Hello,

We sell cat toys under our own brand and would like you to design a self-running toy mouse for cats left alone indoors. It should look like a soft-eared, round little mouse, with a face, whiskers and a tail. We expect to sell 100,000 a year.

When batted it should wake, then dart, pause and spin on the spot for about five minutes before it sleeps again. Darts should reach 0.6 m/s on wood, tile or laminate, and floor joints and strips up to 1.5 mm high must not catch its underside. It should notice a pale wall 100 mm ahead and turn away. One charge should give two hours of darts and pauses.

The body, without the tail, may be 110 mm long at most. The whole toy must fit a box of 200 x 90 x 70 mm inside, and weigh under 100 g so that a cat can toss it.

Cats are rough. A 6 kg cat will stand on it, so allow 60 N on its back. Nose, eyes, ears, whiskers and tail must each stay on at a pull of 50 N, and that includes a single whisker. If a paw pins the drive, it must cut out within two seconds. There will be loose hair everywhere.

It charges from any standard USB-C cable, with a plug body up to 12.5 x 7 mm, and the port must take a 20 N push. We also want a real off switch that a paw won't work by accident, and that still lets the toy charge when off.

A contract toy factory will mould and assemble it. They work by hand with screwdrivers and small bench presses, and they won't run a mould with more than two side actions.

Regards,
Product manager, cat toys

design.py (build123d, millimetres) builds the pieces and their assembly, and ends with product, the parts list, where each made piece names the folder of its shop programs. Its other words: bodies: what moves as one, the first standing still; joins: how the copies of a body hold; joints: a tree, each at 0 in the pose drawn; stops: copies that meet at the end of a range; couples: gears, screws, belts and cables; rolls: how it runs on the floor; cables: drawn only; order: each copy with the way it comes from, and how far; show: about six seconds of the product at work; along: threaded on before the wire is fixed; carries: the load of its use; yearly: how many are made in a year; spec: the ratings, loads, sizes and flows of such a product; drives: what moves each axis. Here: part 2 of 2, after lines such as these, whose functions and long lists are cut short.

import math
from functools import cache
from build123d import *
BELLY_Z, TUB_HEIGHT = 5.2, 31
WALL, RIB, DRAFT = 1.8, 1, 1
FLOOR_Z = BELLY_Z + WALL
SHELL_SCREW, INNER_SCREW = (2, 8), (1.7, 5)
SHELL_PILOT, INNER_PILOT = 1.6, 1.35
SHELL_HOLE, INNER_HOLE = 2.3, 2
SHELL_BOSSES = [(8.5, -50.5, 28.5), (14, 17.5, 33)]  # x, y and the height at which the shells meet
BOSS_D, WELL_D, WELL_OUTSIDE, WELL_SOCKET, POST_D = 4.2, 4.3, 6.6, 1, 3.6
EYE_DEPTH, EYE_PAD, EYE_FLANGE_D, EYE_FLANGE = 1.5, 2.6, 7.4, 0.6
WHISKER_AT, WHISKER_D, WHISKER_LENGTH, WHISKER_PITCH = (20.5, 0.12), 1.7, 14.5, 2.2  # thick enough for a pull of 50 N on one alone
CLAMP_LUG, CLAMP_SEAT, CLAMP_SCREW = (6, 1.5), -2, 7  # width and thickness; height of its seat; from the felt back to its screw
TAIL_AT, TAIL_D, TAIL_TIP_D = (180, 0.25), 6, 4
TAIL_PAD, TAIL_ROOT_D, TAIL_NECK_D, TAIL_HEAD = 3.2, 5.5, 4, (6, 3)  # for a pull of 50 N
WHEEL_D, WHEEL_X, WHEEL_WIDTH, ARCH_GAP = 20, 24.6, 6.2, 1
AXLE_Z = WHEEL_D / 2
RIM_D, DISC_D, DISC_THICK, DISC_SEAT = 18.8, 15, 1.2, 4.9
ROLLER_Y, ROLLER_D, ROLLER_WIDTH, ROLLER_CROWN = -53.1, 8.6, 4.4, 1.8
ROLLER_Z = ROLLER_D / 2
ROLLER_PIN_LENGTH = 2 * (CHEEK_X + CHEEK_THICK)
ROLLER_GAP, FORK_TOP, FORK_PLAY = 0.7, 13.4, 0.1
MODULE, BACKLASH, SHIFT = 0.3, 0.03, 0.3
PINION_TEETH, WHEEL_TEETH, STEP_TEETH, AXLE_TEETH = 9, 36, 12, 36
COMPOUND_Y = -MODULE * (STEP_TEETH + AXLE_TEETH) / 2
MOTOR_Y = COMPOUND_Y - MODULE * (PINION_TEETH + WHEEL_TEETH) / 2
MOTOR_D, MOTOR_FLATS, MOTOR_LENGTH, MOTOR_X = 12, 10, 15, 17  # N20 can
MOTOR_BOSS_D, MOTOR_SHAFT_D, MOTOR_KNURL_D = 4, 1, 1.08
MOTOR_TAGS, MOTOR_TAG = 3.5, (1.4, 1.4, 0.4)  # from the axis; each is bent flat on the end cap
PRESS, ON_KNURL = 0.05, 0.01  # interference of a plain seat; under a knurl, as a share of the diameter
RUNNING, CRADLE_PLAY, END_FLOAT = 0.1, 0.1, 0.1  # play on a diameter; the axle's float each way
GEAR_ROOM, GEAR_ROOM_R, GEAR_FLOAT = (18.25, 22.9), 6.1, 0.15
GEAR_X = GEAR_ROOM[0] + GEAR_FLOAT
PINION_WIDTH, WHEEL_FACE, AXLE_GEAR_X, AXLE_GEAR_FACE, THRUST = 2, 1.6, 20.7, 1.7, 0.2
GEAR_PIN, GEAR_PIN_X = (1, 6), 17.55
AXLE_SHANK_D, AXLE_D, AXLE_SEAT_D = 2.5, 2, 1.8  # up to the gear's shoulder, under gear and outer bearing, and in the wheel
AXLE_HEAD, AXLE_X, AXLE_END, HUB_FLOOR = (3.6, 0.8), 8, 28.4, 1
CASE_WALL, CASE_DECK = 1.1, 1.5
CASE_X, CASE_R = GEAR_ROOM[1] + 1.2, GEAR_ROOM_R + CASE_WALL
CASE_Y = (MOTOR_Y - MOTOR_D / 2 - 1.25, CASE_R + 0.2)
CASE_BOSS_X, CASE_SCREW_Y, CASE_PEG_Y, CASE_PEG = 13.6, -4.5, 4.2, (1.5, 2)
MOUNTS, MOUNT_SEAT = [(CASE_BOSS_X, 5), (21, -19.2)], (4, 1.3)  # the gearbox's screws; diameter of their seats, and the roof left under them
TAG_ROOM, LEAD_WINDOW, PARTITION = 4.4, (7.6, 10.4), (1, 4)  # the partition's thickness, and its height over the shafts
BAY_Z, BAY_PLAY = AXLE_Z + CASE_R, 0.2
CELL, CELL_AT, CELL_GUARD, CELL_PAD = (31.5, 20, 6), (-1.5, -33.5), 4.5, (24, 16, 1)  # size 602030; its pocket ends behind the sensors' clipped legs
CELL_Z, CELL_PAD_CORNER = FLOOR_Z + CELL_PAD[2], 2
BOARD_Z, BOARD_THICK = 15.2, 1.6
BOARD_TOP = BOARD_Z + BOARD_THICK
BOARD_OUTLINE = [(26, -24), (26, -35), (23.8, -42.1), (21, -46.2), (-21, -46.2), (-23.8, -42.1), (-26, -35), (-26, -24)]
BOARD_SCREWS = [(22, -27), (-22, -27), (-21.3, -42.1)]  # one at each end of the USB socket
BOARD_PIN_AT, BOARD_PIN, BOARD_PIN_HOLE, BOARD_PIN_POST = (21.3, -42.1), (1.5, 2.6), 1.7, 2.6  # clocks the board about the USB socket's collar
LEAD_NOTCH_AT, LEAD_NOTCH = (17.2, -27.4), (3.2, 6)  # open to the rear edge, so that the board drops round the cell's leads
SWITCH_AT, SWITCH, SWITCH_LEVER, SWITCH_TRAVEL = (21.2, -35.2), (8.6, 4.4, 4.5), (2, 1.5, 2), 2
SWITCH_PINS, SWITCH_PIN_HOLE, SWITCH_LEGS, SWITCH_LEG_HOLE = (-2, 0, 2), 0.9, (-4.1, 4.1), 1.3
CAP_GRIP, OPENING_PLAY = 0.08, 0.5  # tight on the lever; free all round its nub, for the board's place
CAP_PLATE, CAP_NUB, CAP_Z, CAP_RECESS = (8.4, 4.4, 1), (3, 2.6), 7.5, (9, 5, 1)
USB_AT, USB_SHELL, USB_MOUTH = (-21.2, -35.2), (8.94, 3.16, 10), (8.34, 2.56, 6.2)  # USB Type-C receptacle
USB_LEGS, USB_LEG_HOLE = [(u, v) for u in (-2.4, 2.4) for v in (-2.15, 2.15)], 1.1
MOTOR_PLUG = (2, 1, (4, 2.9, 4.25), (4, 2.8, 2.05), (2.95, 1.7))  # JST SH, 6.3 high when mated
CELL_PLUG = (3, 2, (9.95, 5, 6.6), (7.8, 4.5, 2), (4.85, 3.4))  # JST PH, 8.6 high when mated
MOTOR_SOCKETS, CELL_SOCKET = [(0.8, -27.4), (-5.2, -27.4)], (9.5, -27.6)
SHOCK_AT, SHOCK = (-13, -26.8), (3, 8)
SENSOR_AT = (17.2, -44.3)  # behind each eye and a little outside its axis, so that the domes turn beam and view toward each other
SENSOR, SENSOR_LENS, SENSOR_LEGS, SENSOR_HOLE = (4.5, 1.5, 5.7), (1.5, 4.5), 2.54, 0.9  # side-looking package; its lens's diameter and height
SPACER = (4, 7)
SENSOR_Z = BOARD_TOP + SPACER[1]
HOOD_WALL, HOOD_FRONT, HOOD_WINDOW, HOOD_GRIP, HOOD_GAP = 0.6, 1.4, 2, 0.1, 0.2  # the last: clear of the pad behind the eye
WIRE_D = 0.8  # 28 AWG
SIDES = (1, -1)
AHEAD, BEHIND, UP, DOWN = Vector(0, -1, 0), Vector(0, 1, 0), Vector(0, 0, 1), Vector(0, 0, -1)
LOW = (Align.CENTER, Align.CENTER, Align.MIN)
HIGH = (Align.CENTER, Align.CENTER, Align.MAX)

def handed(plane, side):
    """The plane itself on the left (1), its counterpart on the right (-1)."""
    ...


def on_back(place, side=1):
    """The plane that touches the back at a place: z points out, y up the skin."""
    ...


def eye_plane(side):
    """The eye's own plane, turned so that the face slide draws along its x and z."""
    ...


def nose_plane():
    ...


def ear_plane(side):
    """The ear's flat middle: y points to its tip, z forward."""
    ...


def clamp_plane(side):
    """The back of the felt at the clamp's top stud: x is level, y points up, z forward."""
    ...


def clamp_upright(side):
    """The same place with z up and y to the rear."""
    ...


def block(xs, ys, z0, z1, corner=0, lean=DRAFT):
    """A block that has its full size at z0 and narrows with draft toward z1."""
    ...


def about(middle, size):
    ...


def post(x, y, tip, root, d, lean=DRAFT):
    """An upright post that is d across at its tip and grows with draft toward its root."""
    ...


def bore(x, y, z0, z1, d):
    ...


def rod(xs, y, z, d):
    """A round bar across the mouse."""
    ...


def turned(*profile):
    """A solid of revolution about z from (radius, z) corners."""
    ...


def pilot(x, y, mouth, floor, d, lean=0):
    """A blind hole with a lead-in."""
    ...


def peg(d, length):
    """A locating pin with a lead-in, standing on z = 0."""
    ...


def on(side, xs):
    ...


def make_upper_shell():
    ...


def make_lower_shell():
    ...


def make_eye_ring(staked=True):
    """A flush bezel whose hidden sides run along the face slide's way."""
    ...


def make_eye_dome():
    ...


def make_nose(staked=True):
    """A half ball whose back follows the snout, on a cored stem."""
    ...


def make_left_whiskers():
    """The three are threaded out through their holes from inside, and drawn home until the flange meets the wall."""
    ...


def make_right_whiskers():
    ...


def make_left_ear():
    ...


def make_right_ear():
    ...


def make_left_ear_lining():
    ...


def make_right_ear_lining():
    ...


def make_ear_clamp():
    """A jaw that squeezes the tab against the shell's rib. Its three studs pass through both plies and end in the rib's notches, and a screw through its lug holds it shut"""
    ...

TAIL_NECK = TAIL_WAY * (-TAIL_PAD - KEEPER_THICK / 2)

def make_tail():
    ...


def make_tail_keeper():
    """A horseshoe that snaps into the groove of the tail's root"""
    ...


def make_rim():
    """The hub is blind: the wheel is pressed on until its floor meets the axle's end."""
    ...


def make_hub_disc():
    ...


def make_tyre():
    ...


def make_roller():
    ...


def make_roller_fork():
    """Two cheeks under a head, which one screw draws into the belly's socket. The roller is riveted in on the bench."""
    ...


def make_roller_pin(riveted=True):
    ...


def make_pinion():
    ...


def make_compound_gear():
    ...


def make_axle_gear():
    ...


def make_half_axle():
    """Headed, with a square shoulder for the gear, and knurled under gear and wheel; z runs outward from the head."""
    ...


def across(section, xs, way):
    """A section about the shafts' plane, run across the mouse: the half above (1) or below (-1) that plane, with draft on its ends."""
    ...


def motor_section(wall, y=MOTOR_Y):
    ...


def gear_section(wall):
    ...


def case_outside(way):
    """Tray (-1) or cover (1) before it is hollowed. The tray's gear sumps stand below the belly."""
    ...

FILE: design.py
def case_rooms(way):
    """Cradles, gear rooms and bearings, which are alike in tray and cover"""
    rooms = [block(about(0, TAG_ROOM), about(MOTOR_Y, LEAD_WINDOW[1]), AXLE_Z, AXLE_Z + way * 3.4)]
    pin = GEAR_PIN_X - 0.05, GEAR_PIN_X + GEAR_PIN[1] + 0.05
    for side in SIDES:
        rooms += [across(motor_section(CRADLE_PLAY / 2), on(side, (MOTOR_X - MOTOR_LENGTH - 0.1, MOTOR_X + 0.1)), way), across(gear_section(0), on(side, GEAR_ROOM), way),
                  rod(on(side, (MOTOR_X - 1, GEAR_X + 1)), MOTOR_Y, AXLE_Z, MOTOR_BOSS_D),  # grips the motor's boss, and so holds the first centres
                  rod(on(side, pin), COMPOUND_Y, AXLE_Z, GEAR_PIN[0]),
                  block(on(side, (pin[0] - 0.2, pin[1] + 0.1)), about(COMPOUND_Y, GEAR_PIN[0] + 0.25), AXLE_Z, AXLE_Z + way * 0.2, lean=45),  # lead-in for the pin
                  rod(on(side, about(AXLE_X + AXLE_HEAD[1] / 2, AXLE_HEAD[1] + 2 * END_FLOAT)), 0, AXLE_Z, AXLE_HEAD[0] + 0.4),
                  rod(on(side, (AXLE_X, GEAR_X)), 0, AXLE_Z, AXLE_SHANK_D + RUNNING), rod(on(side, (GEAR_X, CASE_X + 1)), 0, AXLE_Z, AXLE_D + RUNNING),
                  rod(on(side, (AXLE_X + 2.5, GEAR_X + 1)), 0, AXLE_Z, AXLE_SHANK_D + 0.5)]
    return rooms


def make_gearbox_tray():
    floor, front, rear = BELLY_Z + CASE_WALL, MOTOR_Y + MOTOR_D / 2 + CASE_WALL, CASE_Y[1] - CASE_WALL
    with BuildPart() as tray:
        add(case_outside(-1))
        add(block(about(0, 2 * (GEAR_ROOM[0] - CASE_WALL)), (front, rear), AXLE_Z, floor, 0.6), mode=Mode.SUBTRACT)
        add(block(about(0, 2 * (AXLE_X - 1)), about(0, RIB + 0.2), floor - 0.1, AXLE_Z))  # strut that takes a knock on either wheel
        for side in SIDES:
            for ribs in ((AXLE_X - 1.3, AXLE_X), (AXLE_X + AXLE_HEAD[1], AXLE_X + 2.3)):  # the axle's head runs between them
                add(block(on(side, ribs), about(0, 6), floor - 0.1, AXLE_Z))
            for y, wall in ((CASE_SCREW_Y, front), (CASE_PEG_Y, rear)):
                add(block(about(side * CASE_BOSS_X, POST_D), (y - math.copysign(POST_D / 2, y), wall + math.copysign(0.9, y)), floor - 0.1, AXLE_Z, 0.8))
            add(pilot(side * CASE_BOSS_X, CASE_SCREW_Y, AXLE_Z, AXLE_Z + CASE_DECK - INNER_SCREW[1] - 0.5, INNER_PILOT), mode=Mode.SUBTRACT)
            add(pilot(side * CASE_BOSS_X, CASE_PEG_Y, AXLE_Z, floor, CASE_PEG[0] + 0.15), mode=Mode.SUBTRACT)
            add(block(on(side, GEAR_ROOM), (CASE_Y[0] + CASE_WALL, MOTOR_Y - 3.7), AXLE_Z, floor, 0.5), mode=Mode.SUBTRACT)  # cores the corner out
        add(case_rooms(-1), mode=Mode.SUBTRACT)
        add(block(about(0, PARTITION[0] + 0.1), about(MOTOR_Y, LEAD_WINDOW[1] + 1), floor, AXLE_Z, lean=0.5))  # parts the two motors' tags and solder
        add(block(about(0, PARTITION[0]), about(MOTOR_Y, LEAD_WINDOW[1] - 0.8), AXLE_Z, AXLE_Z + PARTITION[1], lean=0.5))
    return tray.part


def cover_outside():
    """The cover with the humps over its axles"""
    with BuildSketch() as hump:
        Circle(AXLE_HEAD[0] / 2 + 0.2 + RIB)
    with BuildPart() as cover:
        add(case_outside(1))
        add([across(hump.sketch, on(side, (AXLE_X - 1.3, GEAR_ROOM[0] - 0.5)), 1) for side in SIDES])
    return cover.part


def make_gearbox_cover():
    deck = AXLE_Z + CASE_DECK
    with BuildPart() as cover:
        add(cover_outside())
        add(block(about(0, 2 * CASE_X - CASE_WALL), about(MOUNTS[0][1], RIB + 0.3), deck - 0.2, BAY_Z))  # beam through the rear posts to the outer walls, for a cat's weight
        for side in SIDES:
            for x, y in MOUNTS:
                add(post(side * x, y, BAY_Z, AXLE_Z + 1, POST_D))
                add(pilot(side * x, y, BAY_Z, deck, INNER_PILOT), mode=Mode.SUBTRACT)
            x = side * CASE_BOSS_X
            add(peg(*CASE_PEG).moved(Location((x, CASE_PEG_Y, AXLE_Z), (180, 0, 0))))
            add(bore(x, CASE_SCREW_Y, AXLE_Z, deck, INNER_HOLE), mode=Mode.SUBTRACT)
        add(case_rooms(1), mode=Mode.SUBTRACT)
        add(block(about(0, LEAD_WINDOW[0]), about(MOTOR_Y, LEAD_WINDOW[1]), AXLE_Z, BAY_Z), mode=Mode.SUBTRACT)
    return cover.part


def make_motor():
    """Front face on z = 0, flats toward y"""
    with BuildPart() as motor:
        extrude(motor_section(0, 0), -MOTOR_LENGTH)
        fillet(motor.faces().sort_by(Axis.Z)[-1].edges(), 0.5)
        Cylinder(MOTOR_BOSS_D / 2, 1, align=LOW)
        with Locations((0, 0, -MOTOR_LENGTH)):
            Cylinder(MOTOR_BOSS_D / 2, 0.8, align=HIGH)
            with Locations((MOTOR_TAGS, 0), (-MOTOR_TAGS, 0)):
                Box(*MOTOR_TAG, align=HIGH)
        add(bore(0, 0, 1, 1 - MOTOR_LENGTH, MOTOR_SHAFT_D + 0.04), mode=Mode.SUBTRACT)
    return motor.part


def make_motor_shaft():
    with BuildPart() as shaft:
        add(bore(0, 0, 1.05 - MOTOR_LENGTH, GEAR_X + PINION_WIDTH - MOTOR_X, MOTOR_SHAFT_D))
        chamfer(shaft.edges().sort_by(Axis.Z)[-1], 0.1)
        with Locations((0, 0, GEAR_X + PINION_WIDTH / 2 - MOTOR_X)), PolarLocations(0, 4, angular_range=180):
            Box(MOTOR_KNURL_D, 0.1, PINION_WIDTH - 0.5)  # the knurl, which cuts into the pinion
    return shaft.part


def make_gear_pin():
    with BuildPart() as pin:
        Cylinder(GEAR_PIN[0] / 2, GEAR_PIN[1], align=LOW)
        chamfer(pin.edges().filter_by(GeomType.CIRCLE), 0.1)
    return pin.part


# ---------------------------------------------------------------- electrics
def board_holes():
    """x, y and diameter of each hole for a screw, pin or leg."""
    holes = [(x, y, INNER_HOLE) for x, y in BOARD_SCREWS] + [(USB_AT[0] + v, USB_AT[1] + u, USB_LEG_HOLE) for u, v in USB_LEGS]
    holes += [(*BOARD_PIN_AT, BOARD_PIN_HOLE)] + [(side * SENSOR_AT[0] + way * SENSOR_LEGS / 2, SENSOR_AT[1], SENSOR_HOLE) for side in SIDES for way in SIDES]
    return holes + [(SWITCH_AT[0], SWITCH_AT[1] + u, d) for row, d in ((SWITCH_PINS, SWITCH_PIN_HOLE), (SWITCH_LEGS, SWITCH_LEG_HOLE)) for u in row]


def board_shape():
    with BuildSketch() as shape:
        Polygon(*BOARD_OUTLINE[::-1], align=None)
        fillet(shape.vertices(), 1.5)
        with Locations((LEAD_NOTCH_AT[0], BOARD_OUTLINE[0][1])):
            RectangleRounded(LEAD_NOTCH[0], 2 * LEAD_NOTCH[1], 1, mode=Mode.SUBTRACT)
    return shape.sketch


def make_main_board():
    with BuildPart() as board:
        extrude(board_shape(), BOARD_THICK, dir=(0, 0, 1))
        add([bore(x, y, 0, BOARD_THICK, d) for x, y, d in board_holes()], mode=Mode.SUBTRACT)
    return board.part


def make_cell():
    """The pouch, with its protection board under tape at +x."""
    long, wide, thick = CELL
    with BuildPart() as cell:
        with Locations((-CELL_GUARD / 2, 0)):
            Box(long - CELL_GUARD, wide, thick, align=LOW)
        fillet(cell.edges().filter_by(Axis.X), 0.3 * thick)
        with Locations(((long - CELL_GUARD) / 2, 0, thick / 2)):
            Box(CELL_GUARD, wide - 1.5, 3.6)
    return cell.part


def make_cell_pad():
    with BuildPart() as pad:
        with BuildSketch():
            RectangleRounded(*CELL_PAD[:2], CELL_PAD_CORNER)
        extrude(amount=CELL_PAD[2])
    return pad.part


def make_slide_switch():
    long, wide, high = SWITCH
    with BuildPart() as body:
        Box(long - 0.4, wide - 0.4, high, align=LOW)
        with Locations((0, 0, 0.8)):
            Box(long, wide, high - 0.8, align=LOW)
        with Locations((0, 0, high)):
            Box(SWITCH_LEVER[0] + SWITCH_TRAVEL + 0.1, SWITCH_LEVER[1] + 0.1, 2, mode=Mode.SUBTRACT)
        with Locations(*[(x, 0, -1.2) for x in SWITCH_PINS]):
            Box(0.6, 0.4, 4)
        with Locations(*[(x, 0, -1) for x in SWITCH_LEGS]):
            Box(0.3, 1.1, 4)
    return body.part


def make_switch_lever():
    with BuildPart() as lever:
        with Locations((-SWITCH_TRAVEL / 2, 0, SWITCH[2] - 0.95)):
            Box(*SWITCH_LEVER[:2], SWITCH_LEVER[2] + 0.95, align=LOW)
    return lever.part


def make_switch_cap():
    """A plate that covers the slot, with a socket above that is pressed home on the lever, and a nub below for the fingernail. The floor then keeps it on."""
    (long, wide, deep), seat = SWITCH_LEVER, BOARD_Z - SWITCH[2] - SWITCH_LEVER[2] - CAP_Z - 0.1
    top = seat + deep - 0.2
    with BuildPart() as cap:
        add(block(about(0, CAP_PLATE[1]), about(0, CAP_PLATE[0]), 0, CAP_PLATE[2], 1))
        add(block(about(0, wide + 2 * RIB), about(0, long + 2 * RIB), CAP_PLATE[2], top, 0.5))
        add(block(about(0, CAP_NUB[1]), about(0, CAP_NUB[0]), 0, BELLY_Z - CAP_Z - 0.1, 0.5))
        chamfer(cap.faces().sort_by(Axis.Z)[0].edges(), 0.4)
        with Locations((0, 0, seat)):
            Box(wide - CAP_GRIP, long - CAP_GRIP, deep, align=LOW, mode=Mode.SUBTRACT)
        chamfer(cap.faces().sort_by(Axis.Z)[-1].inner_wires()[0].edges(), 0.3)
    return cap.part


def make_usb_socket():
    """USB Type-C receptacle, upright, power pins only."""
    with BuildPart() as receptacle:
        with BuildSketch():
            RectangleRounded(*USB_SHELL[:2], 1.4)
        extrude(amount=USB_SHELL[2])
        with BuildSketch(Plane.XY.offset(USB_SHELL[2])):
            RectangleRounded(*USB_MOUTH[:2], 1.1)
        extrude(amount=-USB_MOUTH[2], mode=Mode.SUBTRACT)
        Box(6.69, 0.7, USB_SHELL[2] - 1.5, align=LOW)  # tongue
        for u, v in USB_LEGS:
            with Locations((u, v, -2)):
                Box(0.8, 0.3, 3, align=LOW)
            with Locations((u, v * 0.8, 0.7)):
                Box(0.8, 0.8, 0.3, align=LOW)
    return receptacle.part


def plug_section(kind, more=0):
    """The nose of a plug, with the two ribs that key it."""
    ways, pitch, _, _, (_, thick) = kind
    with BuildSketch() as section:
        Rectangle(ways * pitch + 1, thick + more)
        with Locations(*[(way * (ways * pitch / 2 + 0.65), 0.3) for way in SIDES]):
            Rectangle(0.3, 0.8)
    return section.sketch


def socket(kind):
    _, _, header, _, (depth, _) = kind
    with BuildPart() as part:
        Box(*header, align=LOW)
        extrude(plug_section(kind).moved(Location((0, 0, header[2]))), -depth, mode=Mode.SUBTRACT)
    return part.part


def plug(kind):
    _, _, _, grip, (depth, _) = kind
    with BuildPart() as part:
        extrude(plug_section(kind, PRESS), -depth)
        Box(*grip, align=LOW)
    return part.part


def plug_heights(kind):
    """Where the plug sits on its header, and where its leads leave it."""
    _, _, header, grip, _ = kind
    return BOARD_TOP + header[2], BOARD_TOP + header[2] + grip[2]


def make_motor_socket():
    return socket(MOTOR_PLUG)


def make_motor_plug():
    return plug(MOTOR_PLUG)


def make_cell_socket():
    return socket(CELL_PLUG)


def make_cell_plug():
    return plug(CELL_PLUG)


def side_looker():
    """A flat package on two legs, with its lens toward -y."""
    with BuildPart() as part:
        Box(*SENSOR, align=LOW)
        with Locations(Location((0, -SENSOR[1] / 2, SENSOR_LENS[1]), (90, 0, 0))):
            Sphere(SENSOR_LENS[0] / 2)
        with Locations(*[(way * SENSOR_LEGS / 2, 0) for way in SIDES]):
            Box(0.45, 0.45, SPACER[1] + BOARD_THICK + 1, align=HIGH)
    return part.part


def make_infrared_emitter():
    return side_looker()


def make_infrared_receiver():
    return side_looker()


def make_sensor_spacer():
    with BuildPart() as spacer:
        Cylinder(SPACER[0] / 2, SPACER[1], align=LOW)
        with Locations(*[(way * SENSOR_LEGS / 2, 0) for way in SIDES]):
            Cylinder(0.4, SPACER[1], align=LOW, mode=Mode.SUBTRACT)
    return spacer.part


def hood_pocket():
    return block(about(0, SENSOR[0] - HOOD_GRIP), about(0, SENSOR[1] - HOOD_GRIP), 0, SENSOR[2], lean=0.5)


def hood_window(reach=SENSOR[1] + HOOD_FRONT):
    return Solid.make_cylinder(HOOD_WINDOW / 2, reach, Plane((0, 0, SENSOR_LENS[1]), z_dir=AHEAD))


def make_sensor_hood():
    """A soft black boot that keeps the emitter's stray light in the white shell from the receiver. It is stretched over the package, and the lens snaps into its window."""
    wide, thick, high = SENSOR
    with BuildPart() as hood:
        add(block(about(0, wide + 2 * HOOD_WALL), (-thick / 2 - HOOD_FRONT, thick / 2 + HOOD_WALL), 0, high + HOOD_WALL, 0.3, 0.5))
        pad = eye_plane(1).offset(-EYE_PAD - HOOD_GAP)
        for side in SIDES:  # both front corners are bevelled, so that it fits behind either eye
            split(bisect_by=handed(Plane(pad.origin - Vector(*SENSOR_AT, SENSOR_Z), pad.x_dir, pad.z_dir), side), keep=Keep.BOTTOM)
        add(hood_pocket(), mode=Mode.SUBTRACT)
        chamfer(hood.faces().sort_by(Axis.Z)[0].inner_wires()[0].edges(), 0.3)
        add(hood_window(), mode=Mode.SUBTRACT)
    return hood.part


def make_shock_switch():
    d, long = SHOCK
    with BuildPart() as switch:
        add(rod(about(0, long - 1), 0, d / 2, d - 0.2))
        with Locations((long / 2 - 0.6, 0), (0.6 - long / 2, 0)):
            Box(1.2, d, d, align=LOW)
    return switch.part


def tapping_screw(d, length):
    head, high, r = 1.9 * d, 0.83 * d, d / 2
    with BuildPart() as screw:
        add(turned((0, -length), (0.1 * d, -length), (r, 0.8 * d - length), (r, 0), (head / 2, 0), (head / 2, 0.58 * high), (0.34 * head, high), (0, high)))
        with Locations((0, 0, high)):
            Box(d, 0.22 * d, high, mode=Mode.SUBTRACT)
            Box(0.22 * d, d, high, mode=Mode.SUBTRACT)
    return screw.part


def make_shell_screw():
    return tapping_screw(*SHELL_SCREW)


def make_inner_screw():
    return tapping_screw(*INNER_SCREW)


# ---------------------------------------------------------------- assembly
def shaft(side, x, y, z=AXLE_Z):
    """The place of a piece on a cross shaft: its z points outward, its x to the nose."""
    return Plane((side * x, y, z), (0, -1, 0), (side, 0, 0)).location


def hanging(at):
    """The place of a part under the board: its z points down, its x to the tail."""
    return Plane((*at, BOARD_Z), (0, 1, 0), (0, 0, -1)).location


if __name__ == "__main__":
    eye_ring, eye_dome, ear_clamp = make_eye_ring(), make_eye_dome(), make_ear_clamp()
    sensor_spacer, sensor_hood = make_sensor_spacer(), make_sensor_hood()
    rim, hub_disc, tyre, half_axle = make_rim(), make_hub_disc(), make_tyre(), make_half_axle()
    motor, motor_shaft, pinion, gear_pin = make_motor(), make_motor_shaft(), make_pinion(), make_gear_pin()
    compound_gear, axle_gear = make_compound_gear(), make_axle_gear()
    motor_socket, motor_plug, shell_screw, inner_screw = make_motor_socket(), make_motor_plug(), make_shell_screw(), make_inner_screw()
    assembly = Compound(children=[
        Location() * make_lower_shell(),  # Lower shell-1
        Location() * make_upper_shell(),  # Upper shell-1
        *[eye_plane(side).location * eye_ring for side in SIDES],  # Eye ring
        *[eye_plane(side).location * eye_dome for side in SIDES],  # Eye dome
        nose_plane().location * make_nose(),  # Nose-1
        on_back(WHISKER_AT, 1).location * make_left_whiskers(),  # Left whiskers-1
        on_back(WHISKER_AT, -1).location * make_right_whiskers(),  # Right whiskers-1
        ear_plane(1).location * make_left_ear(),  # Left ear-1
        ear_plane(-1).location * make_right_ear(),  # Right ear-1
        ear_plane(1).location * make_left_ear_lining(),  # Left ear lining-1
        ear_plane(-1).location * make_right_ear_lining(),  # Right ear lining-1
        *[clamp_plane(side).location * ear_clamp for side in SIDES],  # Ear clamp
        on_back(TAIL_AT).location * make_tail(),  # Tail-1
        on_back(TAIL_AT).location * Location((0, TAIL_NECK.Y, -TAIL_PAD)) * make_tail_keeper(),  # Tail keeper-1
        Location() * make_gearbox_tray(),  # Gearbox tray-1
        Location() * make_gearbox_cover(),  # Gearbox cover-1
        *[shaft(side, MOTOR_X, MOTOR_Y) * motor for side in SIDES],  # Motor
        *[shaft(side, MOTOR_X, MOTOR_Y) * motor_shaft for side in SIDES],  # Motor shaft
        *[shaft(side, GEAR_X, MOTOR_Y) * pinion for side in SIDES],  # Pinion
        *[shaft(side, GEAR_PIN_X, COMPOUND_Y) * gear_pin for side in SIDES],  # Gear pin
        *[shaft(side, GEAR_X, COMPOUND_Y) * compound_gear for side in SIDES],  # Compound gear
        *[shaft(side, AXLE_GEAR_X, 0) * axle_gear for side in SIDES],  # Axle gear
        *[shaft(side, AXLE_X, 0) * half_axle for side in SIDES],  # Half axle
        *[shaft(side, WHEEL_X, 0) * rim for side in SIDES],  # Rim
        *[shaft(side, WHEEL_X, 0) * tyre for side in SIDES],  # Tyre
        *[shaft(side, WHEEL_X + DISC_SEAT, 0) * hub_disc for side in SIDES],  # Hub disc
        Location() * make_roller_fork(),  # Roller fork-1
        shaft(1, 0, ROLLER_Y, ROLLER_Z) * make_roller(),  # Roller-1
        shaft(1, ROLLER_PIN_LENGTH / 2, ROLLER_Y, ROLLER_Z) * make_roller_pin(),  # Roller pin-1
        Location((CELL_AT[0] - CELL_GUARD / 2, CELL_AT[1], FLOOR_Z)) * make_cell_pad(),  # Cell pad-1
        Location((*CELL_AT, CELL_Z)) * make_cell(),  # Cell-1
        Location((0, 0, BOARD_Z)) * make_main_board(),  # Main board-1
        hanging(SWITCH_AT) * make_slide_switch(),  # Slide switch-1
        hanging(SWITCH_AT) * make_switch_lever(),  # Switch lever-1
        Location((SWITCH_AT[0], SWITCH_AT[1] - SWITCH_TRAVEL / 2, CAP_Z + 0.1)) * make_switch_cap(),  # Switch cap-1
        hanging(USB_AT) * make_usb_socket(),  # USB socket-1
        Location((*SHOCK_AT, BOARD_TOP)) * make_shock_switch(),  # Shock switch-1
        *[Location((*at, BOARD_TOP)) * motor_socket for at in MOTOR_SOCKETS],  # Motor socket
        *[Location((*at, plug_heights(MOTOR_PLUG)[0])) * motor_plug for at in MOTOR_SOCKETS],  # Motor plug
        Location((*CELL_SOCKET, BOARD_TOP)) * make_cell_socket(),  # Cell socket-1
        Location((*CELL_SOCKET, plug_heights(CELL_PLUG)[0])) * make_cell_plug(),  # Cell plug-1
        *[Location((side * SENSOR_AT[0], SENSOR_AT[1], BOARD_TOP)) * sensor_spacer for side in SIDES],  # Sensor spacer
        Location((*SENSOR_AT, SENSOR_Z)) * make_infrared_emitter(),  # Infrared emitter-1
        Location((-SENSOR_AT[0], SENSOR_AT[1], SENSOR_Z)) * make_infrared_receiver(),  # Infrared receiver-1
        *[Location((side * SENSOR_AT[0], SENSOR_AT[1], SENSOR_Z)) * sensor_hood for side in SIDES],  # Sensor hood
        *[clamp_upright(side) * Location((0, CLAMP_SCREW, CLAMP_SEAT - CLAMP_LUG[1]), (180, 0, 0)) * inner_screw for side in SIDES],  # Ear screw
        Location((0, ROLLER_Y, FORK_TOP + MOUNT_SEAT[1])) * inner_screw,  # Fork screw-1
        *[Location((side * CASE_BOSS_X, CASE_SCREW_Y, AXLE_Z + CASE_DECK)) * inner_screw for side in SIDES],  # Case screw
        *[Location((side * x, y, BAY_Z + MOUNT_SEAT[1])) * inner_screw for x, y in MOUNTS for side in SIDES],  # Mounting screw
        *[Location((*at, BOARD_TOP)) * inner_screw for at in BOARD_SCREWS],  # Board screw
        *[Location((side * x, y, z - WALL), (180, 0, 0)) * shell_screw for x, y, z in SHELL_BOSSES for side in SIDES],  # Shell screw
    ])


# ---------------------------------------------------------------- product
def made(folder, material, finish, **more):
    return {"folder": folder, "material": material, "finish": finish, **more}


def unit(name, material, finish, grams):
    return {"bought": name, "material": material, "finish": finish, "grams": grams}


def lead(colour, *points):
    return {"d": WIRE_D, "finish": f"{colour} pvc", "through": [["frame", list(at), list(way)] for at, way in points]}


def motor_lead(side, pole):
    """From a motor's tag up its own side of the partition, through the windows of cover and bay, and over to its plug."""
    (x, y), top = MOTOR_SOCKETS[side < 0], plug_heights(MOTOR_PLUG)[1]
    tag, pin = (side * (MOTOR_X - MOTOR_LENGTH - MOTOR_TAG[2] - WIRE_D / 2), MOTOR_Y + pole * MOTOR_TAGS), (x + side * pole / 2, y)
    bow = (tag[1] - y) / 2
    return lead("red" if pole > 0 else "blue", ((*tag, AXLE_Z), UP), ((*tag, top), UP),
                (((tag[0] + pin[0]) / 2, y + bow, top + bow), (pin[0] - tag[0], -2 * bow, 0)), ((*pin, top), DOWN))


def cell_lead(colour, way):
    """From the cell's protection board up through the notch in the main board, and over to its plug."""
    (x, y), top = CELL_SOCKET, plug_heights(CELL_PLUG)[1]
    end, row, high = CELL_AT[0] + CELL[0] / 2, LEAD_NOTCH_AT[1] - 1.2 * way, CELL_Z + CELL[2] / 2
    rise, pin = (LEAD_NOTCH_AT[0], row), (x + way * CELL_PLUG[1], y)
    return lead(colour, ((end, row, high), (1, 0, 0)), ((*rise, high + rise[0] - end), UP), ((*rise, top), UP),
                (((rise[0] + pin[0]) / 2, (row + y) / 2, top + math.dist(rise, pin) / 2), (pin[0] - rise[0], y - row, 0)), ((*pin, top), DOWN))


def put(copies, way, travel):
    return {"put": copies.split(", "), "from": list(way), "travel": travel}


def drive_train(side, k):
    """The pinion is pressed on until a flat anvil meets the shaft's end, the axle gear to its shoulder, the wheel to its hub's floor. Grease keeps the pin in its gear."""
    out = (side, 0, 0)
    return [{"group": f"motor {k}", "steps": [{"put": [f"Motor-{k}", f"Motor shaft-{k}"]}, put(f"Pinion-{k}", out, 4)]},
            {"group": f"compound {k}", "steps": [{"put": [f"Gear pin-{k}"]}, put(f"Compound gear-{k}", out, 8)]},
            {"group": f"wheel {k}", "steps": [{"put": [f"Rim-{k}"]}, put(f"Tyre-{k}", (-side, 0, 0), 7)]},
            {"group": f"axle {k}", "steps": [{"put": [f"Half axle-{k}"]}, put(f"Axle gear-{k}", out, 10), put(f"@wheel {k}", out, 8), put(f"Hub disc-{k}", out, 5)]}]


def into_tray(k):
    """The motor drops into its cradle. Each gear then rolls on the one before it, about their pitch point, down into its seats."""
    gears = ((f"@compound {k}", COMPOUND_Y - MODULE * WHEEL_TEETH / 2, 7), (f"@axle {k}", -MODULE * AXLE_TEETH / 2, 14))
    return [put(f"@motor {k}", UP, 15),
            *[{"put": [group], "turn": {"at": [0, y, AXLE_Z], "axis": [1, 0, 0], "angle": angle}, "path": [[0, 0.7, 0.3], [0, 0, 15]]} for group, y, angle in gears]]


def face_trim(side, k, hand):
    """Eye, whiskers and ear of one side go into the upper shell."""
    ear = ear_plane(side)
    return [put(f"@eye {k}", AHEAD, 14), {"put": [f"{hand.title()} whiskers-1"], "path": [[0, 6, 0], [0, 0, -15]]},
            put(f"@ear {k}", ear.y_dir, 22), {"put": [f"Ear clamp-{k}"], "path": [list(ear.z_dir * -3.6), [0, 0, -35]]}, put(f"Ear screw-{k}", DOWN, 25)]


HANDS = [(1, 1, "left"), (-1, 2, "right")]
MOTOR_NAME = "brushed DC motor N20, 3.7 V, 12000 rpm, 1 mN m and 0.6 A stalled, with knurled shaft, ring varistor and tags bent flat"
SWITCH_NAME = "slide switch SPDT, 8.6 x 4.4, 2 mm travel, lever 2"
RATIO = WHEEL_TEETH / PINION_TEETH * AXLE_TEETH / STEP_TEETH
STALL, FREE_RPM, GEAR_EFFICIENCY = 0.001, 12000, 0.81
MOTOR_OHMS, BRIDGE_OHMS, SENSE_OHMS = 6.2, 1.2, 0.3  # the driver chops each motor's current at 0.15 V on its sense resistor
STALL_SHARE = MOTOR_OHMS / (MOTOR_OHMS + BRIDGE_OHMS + SENSE_OHMS)
CAT, PULL, PLUGGING = 60, 50, 20  # N: a cat that stands on it, a tug at its trim, and the most that a USB-C plug takes to go in

product = {
    "name": "Robotic mouse cat toy",
    "yearly": 100000,
    "pieces": {
        "Lower shell": made("lower_shell", "ABS", "#ececee plastic"),
        "Upper shell": made("upper_shell", "ABS", "#ececee plastic"),

        "Eye ring": made("eye_ring", "ABS", "black plastic", set=True),
        "Eye dome": made("eye_dome", "PC", "glossy black plastic"),  # dyed black to the eye, clear to infrared
        "Nose": made("nose", "ABS", "#8e8e92 plastic", set=True),
        "Left whiskers": made("left_whiskers", "TPU", "#a8a8ab plastic"),
        "Right whiskers": made("right_whiskers", "TPU", "#a8a8ab plastic"),
        "Left ear": made("left_ear", "felt", "#b4b1b1 felt"),
        "Right ear": made("right_ear", "felt", "#b4b1b1 felt"),
        "Left ear lining": made("left_ear_lining", "felt", "#b4b1b1 felt"),
        "Right ear lining": made("right_ear_lining", "felt", "#b4b1b1 felt"),
        "Ear clamp": made("ear_clamp", "ABS", "#ececee plastic"),
        "Tail": made("tail", "TPU", "#a2a1a3 rubber"),
        "Tail keeper": made("tail_keeper", "ABS", "#ececee plastic"),
        "Gearbox tray": made("gearbox_tray", "ABS", "#b0b0b2 plastic"),
        "Gearbox cover": made("gearbox_cover", "ABS", "#b0b0b2 plastic"),
        "Pinion": made("pinion", "PA6", "#f0ead8 plastic"),
        "Compound gear": made("compound_gear", "acetal (POM)", "white plastic"),
        "Axle gear": made("axle_gear", "PA6", "#f0ead8 plastic"),
        "Half axle": made("half_axle", "cold-heading steel C10C", "nickel"),
        "Rim": made("rim", "ABS", "#b0b0b2 plastic"),
        "Tyre": made("tyre", "TPE", "black rubber"),
        "Hub disc": made("hub_disc", "ABS", "#ececee plastic"),
        "Roller": made("roller", "acetal (POM)", "black plastic"),
        "Roller fork": made("roller_fork", "ABS", "#ececee plastic"),
        "Roller pin": made("roller_pin", "cold-heading steel C10C", "nickel", set=True),
        "Cell pad": made("cell_pad", "foam", "black foam"),
        "Main board": made("main_board", "FR4", "green"),
        "Switch cap": made("switch_cap", "ABS", "#b0b0b2 plastic"),
        "Sensor hood": made("sensor_hood", "TPE", "black rubber"),  # filled with carbon black, so dark to infrared too
        "Motor": unit(MOTOR_NAME, "steel", "zinc steel", 5.4),
        "Motor shaft": unit(MOTOR_NAME, "steel", "steel", 0.1),
        "Gear pin": {"bought": "ISO2338 1x6"},
        "Cell": unit("lithium polymer pouch cell 602030, 3.7 V, 300 mAh, 5C, with protection board, 10k NTC thermistor and leads", "foil pouch, lithium polymer", "silver foil", 7.7),
        "Slide switch": unit(SWITCH_NAME, "zinc steel", "zinc steel", 0.37),
        "Switch lever": unit(SWITCH_NAME, "pom", "black plastic", 0.03),
        "USB socket": unit("USB-C receptacle, upright, 6 pins, 10 mm high, 5 V 3 A", "stainless steel", "nickel", 0.7),
        "Shock switch": unit("spring vibration switch, surface mount, 3 x 8, 12 V 20 mA", "brass", "brass", 0.15),
        "Motor socket": unit("JST SH header BM02B-SRSS-TB, 2 ways, 1 A", "PA6", "ivory plastic", 0.06),
        "Motor plug": unit("JST SH plug SHR-02V-S-B, 2 ways, 1 A", "PBT", "white plastic", 0.04),
        "Cell socket": unit("JST PH header B3B-PH-SM4-TB, 3 ways, 2 A", "PA6", "ivory plastic", 0.3),
        "Cell plug": unit("JST PH plug PHR-3, 3 ways, 2 A", "PA6", "white plastic", 0.15),
        "Infrared emitter": unit("infrared emitting diode IR928-6C, side-looking, 940 nm, 50 mA", "epoxy", "clear", 0.1),
        "Infrared receiver": unit("infrared phototransistor PT928-6B, side-looking, with daylight filter", "epoxy", "black plastic", 0.1),
        "Sensor spacer": unit("nylon stand-off with two bores at 2.54, {} x {}".format(*SPACER), "PA6", "black plastic", 0.09),
        **{name: {"bought": "TAPPING {}x{}".format(*INNER_SCREW)} for name in ("Case screw", "Mounting screw", "Board screw", "Ear screw", "Fork screw")},
        "Shell screw": {"bought": "TAPPING {}x{}".format(*SHELL_SCREW)},
    },
    "bodies": {
        "frame": ["Lower shell-1"],
        **{f"{hand} wheel": [f"{name}-{k}" for name in ("Half axle", "Axle gear", "Rim", "Tyre", "Hub disc")] for _, k, hand in HANDS},
        **{f"{hand} compound": [f"Compound gear-{k}"] for _, k, hand in HANDS},
        **{f"{hand} rotor": [f"Motor shaft-{k}", f"Pinion-{k}"] for _, k, hand in HANDS},
        "roller": ["Roller-1"],
        "slider": ["Switch lever-1", "Switch cap-1"],
    },
    "joins": [
        *[join for _, k, hand in HANDS for join in (
            [f"Pinion-{k}", f"Motor shaft-{k}", "press"], [f"Axle gear-{k}", f"Half axle-{k}", "press"], [f"Rim-{k}", f"Half axle-{k}", "press"],
            [f"Tyre-{k}", f"Rim-{k}", "snap"],  # stretched over the rim into its groove, and driven by that grip
            [f"Hub disc-{k}", f"Rim-{k}", "glue"],
            [f"Eye dome-{k}", f"Eye ring-{k}", "press"],  # a light fit for handling; the staked ring then traps its flange
            [f"Eye ring-{k}", "Upper shell-1", "stake"],
            [f"{hand.title()} whiskers-1", "Upper shell-1", "press"],  # the roots are tight in their holes; the lower shell's rib then traps the flange
            [f"{hand.title()} ear lining-1", f"{hand.title()} ear-1", "sew"],
            [f"Motor socket-{k}", "Main board-1", "solder"])],
        *[[f"{name} plug-{k}", f"{name} socket-{k}", "press"] for name, k in (("Motor", 1), ("Motor", 2), ("Cell", 1))],  # held by their friction locks, and unplugged by hand
        ["Nose-1", "Upper shell-1", "stake"], ["Tail keeper-1", "Tail-1", "snap"], ["Roller pin-1", "Roller fork-1", "stake"], ["Switch cap-1", "Switch lever-1", "press"],
        ["Sensor hood-1", "Infrared emitter-1", "snap"], ["Sensor hood-2", "Infrared receiver-1", "snap"],
        ["Cell pad-1", "Lower shell-1", "glue"], ["Cell-1", "Cell pad-1", "glue"],  # the pad is self-adhesive on both faces, and peels off
        *[[f"{name}-1", "Main board-1", "solder"] for name in ("Slide switch", "USB socket", "Shock switch", "Cell socket", "Infrared emitter", "Infrared receiver")],
    ],
    "joints": [
        *[{"name": f"{hand} {name}", "type": "hinge", "on": "frame", "moves": f"{hand} {name}", "at": [side * x, y, AXLE_Z], "axis": [1, 0, 0]}
          for side, _, hand in HANDS for name, x, y in (("wheel", GEAR_ROOM[1], 0), ("compound", AXLE_GEAR_X, COMPOUND_Y), ("rotor", MOTOR_X, MOTOR_Y))],
        {"name": "roller", "type": "hinge", "on": "frame", "moves": "roller", "at": [0, ROLLER_Y, ROLLER_Z], "axis": [1, 0, 0]},
        {"name": "power", "type": "slide", "on": "frame", "moves": "slider", "at": [*SWITCH_AT, BOARD_Z - SWITCH[2]], "axis": [0, 1, 0], "range": [0, SWITCH_TRAVEL]},
    ],
    "stops": [{"joint": "power", "at": end, "between": ["Switch lever-1", "Slide switch-1"]} for end in (0, SWITCH_TRAVEL)],
    "couples": [couple for _, k, hand in HANDS for couple in (
        {"follows": f"{hand} compound", "drive": f"{hand} wheel", "ratio": -AXLE_TEETH / STEP_TEETH, "between": [f"Compound gear-{k}", f"Axle gear-{k}"]},
        {"follows": f"{hand} rotor", "drive": f"{hand} compound", "ratio": -WHEEL_TEETH / PINION_TEETH, "between": [f"Pinion-{k}", f"Compound gear-{k}"]})],
    "drives": [{"joint": f"{hand} wheel", "by": [f"Motor-{k}", f"Motor shaft-{k}"], "rated": STALL / 4 * RATIO * GEAR_EFFICIENCY,
                "peak": STALL * STALL_SHARE * RATIO * GEAR_EFFICIENCY, "speed": 6 * FREE_RPM / RATIO} for _, k, hand in HANDS],
    "rolls": {"along": [0, -1, 0], "wheels": [["left wheel", "Tyre-1"], ["right wheel", "Tyre-2"], ["roller", "Roller-1"]]},
    # Rails: VBUS, 5 V 0.25 A, from the USB-C socket to the TP4056 charger, which watches the cell's thermistor.
    # BAT, 3.7 V, 0.15 A mean and 1.15 A at most, from the 1.5 A cell through its three-way lead and 2 A plug. VM, the same behind the MOSFET that the slide switch opens:
    # it feeds the ATtiny controller and the DRV8847 driver, so the switch is the stop, and the cell still charges.
    # Each motor has one bridge of the driver, with dead time and a thermal cut-out, and a red and blue pair of 28 AWG with a keyed 1 A plug. The bridge holds it to 0.5 A (0.54 at most),
    # starting, stalled or reversing. The driver sleeps unless the controller wakes it, so a watchdog reset stops both motors.
    # The emitter behind the left eye, 40 mA in pulses, is switched by a MOSFET, and the mouse turns away.
    # That, the shock switch and both sense resistors stand on the board and go to the controller's inputs. There are no brakes or encoders.
    "cables": [*[motor_lead(side, pole) for side in SIDES for pole in SIDES], cell_lead("red", 1), cell_lead("white", 0), cell_lead("black", -1)],
    # The plugs come crimped to their leads, and the motors' are threaded through the windows as cover and gearbox go in
    "order": [
        *[group for side, k, _ in HANDS for group in drive_train(side, k)],
        {"group": "gearbox", "steps": [
            {"put": ["Gearbox tray-1"]}, *into_tray(1), *into_tray(2),
            put("Gearbox cover-1", UP, 14), put("Case screw-1, Case screw-2", UP, 12)]},
        {"group": "board", "steps": [
            {"put": ["Main board-1"]}, put("Shock switch-1, Motor socket-1, Motor socket-2, Cell socket-1", UP, 6), put("USB socket-1", DOWN, 6),
            put("Slide switch-1, Switch lever-1", DOWN, 6), put("Sensor spacer-1, Sensor spacer-2", UP, 6), put("Infrared emitter-1, Infrared receiver-1", UP, 12),
            put("Sensor hood-1, Sensor hood-2", UP, 8), put("Switch cap-1", DOWN, 6)]},
        {"group": "fork", "steps": [{"put": ["Roller fork-1"]}, put("Roller-1", DOWN, 12), put("Roller pin-1", (1, 0, 0), 10)]},
        *[{"group": f"ear {k}", "steps": [{"put": [f"{hand.title()} ear-1"]}, put(f"{hand.title()} ear lining-1", ear_plane(side).z_dir, 6)]} for side, k, hand in HANDS],
        *[{"group": f"eye {k}", "steps": [{"put": [f"Eye ring-{k}"]}, put(f"Eye dome-{k}", BEHIND, 12)]} for _, k, _ in HANDS],
        {"group": "top", "steps": [
            {"put": ["Upper shell-1"]}, put("Nose-1", AHEAD, 10), *[step for hand in HANDS for step in face_trim(*hand)],
            put("Tail-1", BEHIND, 14),
            {"put": ["Tail keeper-1"], "path": [list(on_back(TAIL_AT).x_dir * -4.8), [0, -14, 0], [0, 0, -25]]}]},
        {"put": ["Lower shell-1"]}, put("@fork", DOWN, 14), put("Fork screw-1", UP, 25),
        put("@gearbox", DOWN, 22), put("Mounting screw-1, Mounting screw-2, Mounting screw-3, Mounting screw-4", UP, 25),
        put("Cell pad-1", UP, 30), put("Cell-1", UP, 30), put("@board", UP, 32), put("Board screw-1, Board screw-2, Board screw-3", UP, 25),
        put("Motor plug-1, Motor plug-2, Cell plug-1", UP, 20), put("@top", UP, 25),
        put("Shell screw-1, Shell screw-2, Shell screw-3, Shell screw-4", DOWN, 36),
    ],
    "show": [{"move": {"power": SWITCH_TRAVEL}, "seconds": 0.5}, {"light": True, "seconds": 0.4},
             *[{"move": {"roll": to}, "seconds": seconds} for to, seconds in ((40, 1), (140, 0.8), (140, 0.4), (70, 1), (100, 0.5), (100, 0.3), (220, 1.1))]],
    "carries": [{"on": ["Upper shell-1"], "newtons": CAT}],
    "spec": {"grams": 80, "volts": 3.7, "run_hours": 2,
             "loads": [*[{"on": copy, "newtons": PULL, "way": list(way)} for copy, way in (
                 ("Nose-1", AHEAD), ("Eye ring-1", AHEAD), ("Left ear-1", ear_plane(1).y_dir), ("Left whiskers-1", on_back(WHISKER_AT).z_dir), ("Tail-1", BEHIND))],
                 {"on": "USB socket-1", "newtons": PLUGGING, "way": list(UP)}]},
}
